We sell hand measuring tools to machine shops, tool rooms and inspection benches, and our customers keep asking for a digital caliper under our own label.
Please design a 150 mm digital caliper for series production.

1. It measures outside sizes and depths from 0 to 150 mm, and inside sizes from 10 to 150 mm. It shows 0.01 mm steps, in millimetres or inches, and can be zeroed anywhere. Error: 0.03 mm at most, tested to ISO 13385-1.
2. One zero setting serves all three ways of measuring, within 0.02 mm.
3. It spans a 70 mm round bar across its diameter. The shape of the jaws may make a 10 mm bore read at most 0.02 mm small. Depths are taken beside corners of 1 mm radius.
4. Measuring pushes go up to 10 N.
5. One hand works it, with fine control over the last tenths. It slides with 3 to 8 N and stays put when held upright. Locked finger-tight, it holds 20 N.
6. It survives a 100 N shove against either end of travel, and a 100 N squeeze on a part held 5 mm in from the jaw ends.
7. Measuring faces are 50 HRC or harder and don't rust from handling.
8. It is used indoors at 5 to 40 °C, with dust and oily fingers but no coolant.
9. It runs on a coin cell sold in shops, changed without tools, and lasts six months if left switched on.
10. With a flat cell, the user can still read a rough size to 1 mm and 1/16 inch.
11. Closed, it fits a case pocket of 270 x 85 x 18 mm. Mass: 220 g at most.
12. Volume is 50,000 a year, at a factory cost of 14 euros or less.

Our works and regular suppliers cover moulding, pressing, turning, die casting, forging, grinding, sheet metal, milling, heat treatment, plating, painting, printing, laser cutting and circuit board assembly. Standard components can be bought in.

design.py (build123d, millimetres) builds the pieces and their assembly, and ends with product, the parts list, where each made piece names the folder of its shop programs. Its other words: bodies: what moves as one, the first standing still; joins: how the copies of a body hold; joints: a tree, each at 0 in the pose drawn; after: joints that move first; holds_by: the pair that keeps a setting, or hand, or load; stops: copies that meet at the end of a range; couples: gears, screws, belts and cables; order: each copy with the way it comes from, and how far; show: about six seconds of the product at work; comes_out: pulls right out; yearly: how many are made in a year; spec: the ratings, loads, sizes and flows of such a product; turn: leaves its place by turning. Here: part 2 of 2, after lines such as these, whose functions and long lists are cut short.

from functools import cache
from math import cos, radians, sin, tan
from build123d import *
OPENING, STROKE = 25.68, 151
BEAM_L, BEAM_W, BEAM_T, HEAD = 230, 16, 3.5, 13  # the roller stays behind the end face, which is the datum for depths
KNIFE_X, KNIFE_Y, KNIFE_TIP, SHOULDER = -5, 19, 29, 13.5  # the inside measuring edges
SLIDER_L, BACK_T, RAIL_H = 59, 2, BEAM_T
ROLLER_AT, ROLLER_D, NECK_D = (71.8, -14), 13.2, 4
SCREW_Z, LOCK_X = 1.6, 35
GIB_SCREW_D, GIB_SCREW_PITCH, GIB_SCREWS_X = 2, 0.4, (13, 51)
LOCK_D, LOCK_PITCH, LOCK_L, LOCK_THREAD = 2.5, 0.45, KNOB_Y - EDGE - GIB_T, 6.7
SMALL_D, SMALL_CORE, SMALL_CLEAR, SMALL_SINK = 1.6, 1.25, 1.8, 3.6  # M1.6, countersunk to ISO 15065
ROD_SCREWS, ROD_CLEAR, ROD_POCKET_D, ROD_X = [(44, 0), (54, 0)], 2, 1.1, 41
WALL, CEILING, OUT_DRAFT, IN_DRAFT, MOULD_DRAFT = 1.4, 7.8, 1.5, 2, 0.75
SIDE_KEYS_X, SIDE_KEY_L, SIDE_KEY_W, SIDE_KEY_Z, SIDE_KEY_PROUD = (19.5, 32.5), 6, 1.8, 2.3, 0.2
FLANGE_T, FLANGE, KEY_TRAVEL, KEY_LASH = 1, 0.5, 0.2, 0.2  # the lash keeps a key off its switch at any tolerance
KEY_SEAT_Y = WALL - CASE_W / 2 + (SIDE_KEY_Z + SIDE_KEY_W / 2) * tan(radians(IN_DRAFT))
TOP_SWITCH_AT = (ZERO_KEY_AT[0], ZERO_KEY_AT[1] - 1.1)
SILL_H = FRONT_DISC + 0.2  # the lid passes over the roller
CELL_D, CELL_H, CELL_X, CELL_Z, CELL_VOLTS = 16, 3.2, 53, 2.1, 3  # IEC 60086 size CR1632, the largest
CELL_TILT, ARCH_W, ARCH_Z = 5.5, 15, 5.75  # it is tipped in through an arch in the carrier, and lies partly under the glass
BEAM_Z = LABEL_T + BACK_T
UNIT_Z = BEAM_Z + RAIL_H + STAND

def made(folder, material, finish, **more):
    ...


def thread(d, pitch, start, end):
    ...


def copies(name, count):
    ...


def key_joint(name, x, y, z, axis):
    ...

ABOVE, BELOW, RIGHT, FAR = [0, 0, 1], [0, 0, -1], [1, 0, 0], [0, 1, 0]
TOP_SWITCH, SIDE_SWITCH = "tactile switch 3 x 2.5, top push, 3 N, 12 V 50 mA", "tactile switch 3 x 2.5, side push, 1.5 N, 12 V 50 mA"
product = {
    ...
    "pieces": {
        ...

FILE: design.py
        "Side key": made("side_key", "ABS", "#b4b5ba plastic"),
        "Main board": made("main_board", "FR4", "green plastic"),
        "Minus contact": made("minus_contact", "stainless spring steel 301", "nickel", flexible=True),
        "Plus contact": made("plus_contact", "stainless spring steel 301", "nickel", flexible=True),
        "Wiper": made("wiper", "felt", "black felt"),

        "Display": {"bought": "reflective LCD glass 44.2 x 15.8, 5 digits, 3 V", "material": "glass", "finish": "#a3b09f plastic", "grams": 2.3},
        "Connector": {"bought": "sponge-backed elastomer connector 39 x 6.5 x 1", "material": "silicone", "finish": "grey rubber", "grams": 0.3},
        "Cell": {"bought": "lithium coin cell CR1632 3 V 130 mAh", "finish": "nickel", "grams": 1.8},
        "Top switch": {"bought": TOP_SWITCH, "material": "PA6", "finish": "black plastic"},
        "Top plunger": {"bought": TOP_SWITCH, "material": "PA6", "finish": "black plastic"},
        "Side switch": {"bought": SIDE_SWITCH, "material": "PA6", "finish": "black plastic"},
        "Side plunger": {"bought": SIDE_SWITCH, "material": "PA6", "finish": "black plastic"},
        "Stop screw": {"bought": "precision pan head screw JCIS 10-70 type 3 M1.6x4.5 with locking patch", "material": "stainless steel 304",
                       "finish": "blackened steel", "threads": thread(SMALL_D, 0.35, 0, -4.5)},
        "Board screw": {"bought": "ISO7045 M1.6x4"},
        "Housing screw": {"bought": "countersunk screw ISO 7046 M1.6x10", "material": "stainless steel 304", "threads": thread(SMALL_D, 0.35, -1, -10)},
        "Rod screw": {"bought": "slotted pan head screw ISO 1580 M1.6x2 with locking patch", "material": "stainless steel 304",
                      "threads": thread(SMALL_D, 0.35, 0, -2)},
        "Gib screw": {"bought": "cone point set screw ISO 7434 M2x4 with locking patch", "material": "stainless steel 304",
                      "threads": thread(GIB_SCREW_D, GIB_SCREW_PITCH, 3.1, 0)},
    },
    "bodies": {
        "beam": ["Beam-1"],
        "slider": ["Slider-1", "Depth rod-1", *copies("Rod screw", 2), "Gib-1", *copies("Gib screw", 2), *copies("Housing screw", 4), "Label-1",
                   "Housing-1", "Carrier-1", "Window-1", "Display-1", "Connector holder-1", *copies("Connector", 2), "Main board-1",
                   *copies("Board screw", 2), "Minus contact-1", "Plus contact-1", "Cell-1", "Battery lid-1", "Top switch-1",
                   *copies("Side switch", 2), *copies("Wiper", 2)],
        "lock": ["Locking screw-1"],
        "roller": ["Thumb roller-1"],
        "zero key": ["Zero key-1", "Top plunger-1"],
        "power key": ["Side key-1", "Side plunger-1"],
        "unit key": ["Side key-2", "Side plunger-2"],
    },
    "joins": [
        ["Scale strip-1", "Beam-1", "glue"], ["Scale cover-1", "Scale strip-1", "glue"], ["Label-1", "Slider-1", "glue"],
        ["Window-1", "Carrier-1", "glue"], ["Wiper-1", "Housing-1", "glue"], ["Wiper-2", "Carrier-1", "glue"],
        *[[part, "Main board-1", "solder"] for part in ("Minus contact-1", "Plus contact-1", "Top switch-1", *copies("Side switch", 2))],
        ["Battery lid-1", "Housing-1", "snap"],  # it slides off to the right for a new cell
    ],
    "joints": [
        {"name": "lock", "type": "screw", "on": "slider", "moves": "lock", "at": [OPENING + LOCK_X, SHOULDER, BEAM_Z + SCREW_Z],
         "axis": [0, -1, 0], "pitch": LOCK_PITCH, "range": [-12 * 360, 0], "comes_out": True},
        {"name": "slide", "type": "slide", "on": "beam", "moves": "slider", "at": [OPENING + SLIDER_L / 2, 0, BEAM_Z + BEAM_T / 2],
         "axis": RIGHT, "range": [-OPENING, STROKE - OPENING], "after": {"lock": -180}, "holds_by": ["Gib-1", "Beam-1"]},
        {"name": "roller", "type": "hinge", "on": "slider", "moves": "roller", "at": [OPENING + ROLLER_AT[0], ROLLER_AT[1], BEAM_Z + BEAM_T / 2], "axis": ABOVE},
        key_joint("zero key", *TOP_SWITCH_AT, CEILING, BELOW),
        key_joint("power key", SIDE_KEYS_X[0], KEY_SEAT_Y, SIDE_KEY_Z, FAR),
        key_joint("unit key", SIDE_KEYS_X[1], KEY_SEAT_Y, SIDE_KEY_Z, FAR),
    ],
    "stops": [
        {"joint": "slide", "at": -OPENING, "between": ["Slider-1", "Beam-1"]},
        {"joint": "slide", "at": STROKE - OPENING, "between": ["Slider-1", "End stop-1"]},
        {"joint": "lock", "at": 0, "between": ["Locking screw-1", "Gib-1"]},
    ],
    # the roller has slack in its hook, and drives only while the thumb presses it on the beam
    "couples": [{"follows": "roller", "drive": "slide", "between": ["Thumb roller-1", "Beam-1"], "friction": True}],
    "order": [
        {"put": ["Beam-1"]},
        {"put": ["Scale strip-1"], "from": ABOVE, "travel": 10},
        {"put": ["Scale cover-1"], "from": ABOVE, "travel": 10},
        {"group": "slider", "steps": [
            {"put": ["Slider-1"]},
            {"put": ["Thumb roller-1"], "from": FAR, "travel": 40}]},
        {"put": ["@slider"], "from": RIGHT, "travel": BEAM_L},
        {"put": ["Gib-1"], "from": ABOVE, "travel": 10},
        {"put": copies("Gib screw", 2), "from": FAR, "travel": 25},
        {"put": ["Locking screw-1"], "from": FAR, "travel": 25},
        {"put": ["Depth rod-1"], "from": RIGHT, "travel": BEAM_L - ROD_X},
        {"put": copies("Rod screw", 2), "from": BELOW, "travel": 10},
        {"group": "reading unit", "steps": [
            {"put": ["Housing-1"]},
            {"put": ["Zero key-1"], "from": BELOW, "travel": 15},
            {"put": copies("Side key", 2), "path": [[0, 4, 0], [0, 0, -10]]},
            {"group": "display", "steps": [
                {"put": ["Carrier-1"]},
                {"put": ["Window-1"], "from": ABOVE, "travel": 10},
                {"put": ["Display-1"], "from": BELOW, "travel": 15},
                {"put": ["Connector holder-1"], "from": BELOW, "travel": 15},
                {"put": copies("Connector", 2), "from": BELOW, "travel": 15}]},
            {"put": ["@display"], "from": BELOW, "travel": 20},
            {"group": "board", "steps": [
                {"put": ["Main board-1"]},
                {"put": ["Top switch-1", "Top plunger-1"], "from": ABOVE, "travel": 10},
                {"put": ["Side switch-1", "Side plunger-1"], "from": ABOVE, "travel": 10},
                {"put": ["Side switch-2", "Side plunger-2"], "from": ABOVE, "travel": 10},
                {"put": ["Minus contact-1", "Plus contact-1"], "from": ABOVE, "travel": 10}]},
            {"put": ["@board"], "from": BELOW, "travel": 15},
            {"put": copies("Board screw", 2), "from": BELOW, "travel": 10},
            {"put": copies("Wiper", 2), "from": BELOW, "travel": 10}]},
        {"put": ["@reading unit"], "from": ABOVE, "travel": 20},
        {"put": copies("Housing screw", 4), "from": BELOW, "travel": 15},
        {"put": ["End stop-1"], "from": BELOW, "travel": 10},
        {"put": copies("Stop screw", 2), "from": BELOW, "travel": 10},
        {"put": ["Cell-1"], "turn": {"at": [OPENING + CELL_X - CELL_D / 2, 0, UNIT_Z + SILL_H], "axis": [0, -1, 0], "angle": CELL_TILT},
         "path": [[6, 0, 6 * tan(radians(CELL_TILT))], [0, 0, 12]]},  # tipped in over the housing's feet and under the display
        {"put": ["Battery lid-1"], "from": RIGHT, "travel": 30},
        {"put": ["Label-1"], "from": BELOW, "travel": 10},
    ],
    "show": [
        {"move": {"lock": -360, "power key": KEY_TRAVEL}, "seconds": 0.6},
        {"move": {"slide": -OPENING, "power key": 0}, "seconds": 0.8},
        {"move": {"zero key": KEY_TRAVEL}, "seconds": 0.2},
        {"move": {"zero key": 0}, "seconds": 0.2},
        {"move": {"slide": 150 - OPENING}, "seconds": 2},
        {"move": {"slide": 0}, "seconds": 1.8},
        {"move": {"lock": 0}, "seconds": 0.6},
    ],
    "spec": {"size": [None, 77, 15], "grams": 195, "volts": CELL_VOLTS,
             "loads": [{"joint": "slide", "newtons": 100}, {"joint": "lock", "newton_metres": 0.15}]},
}
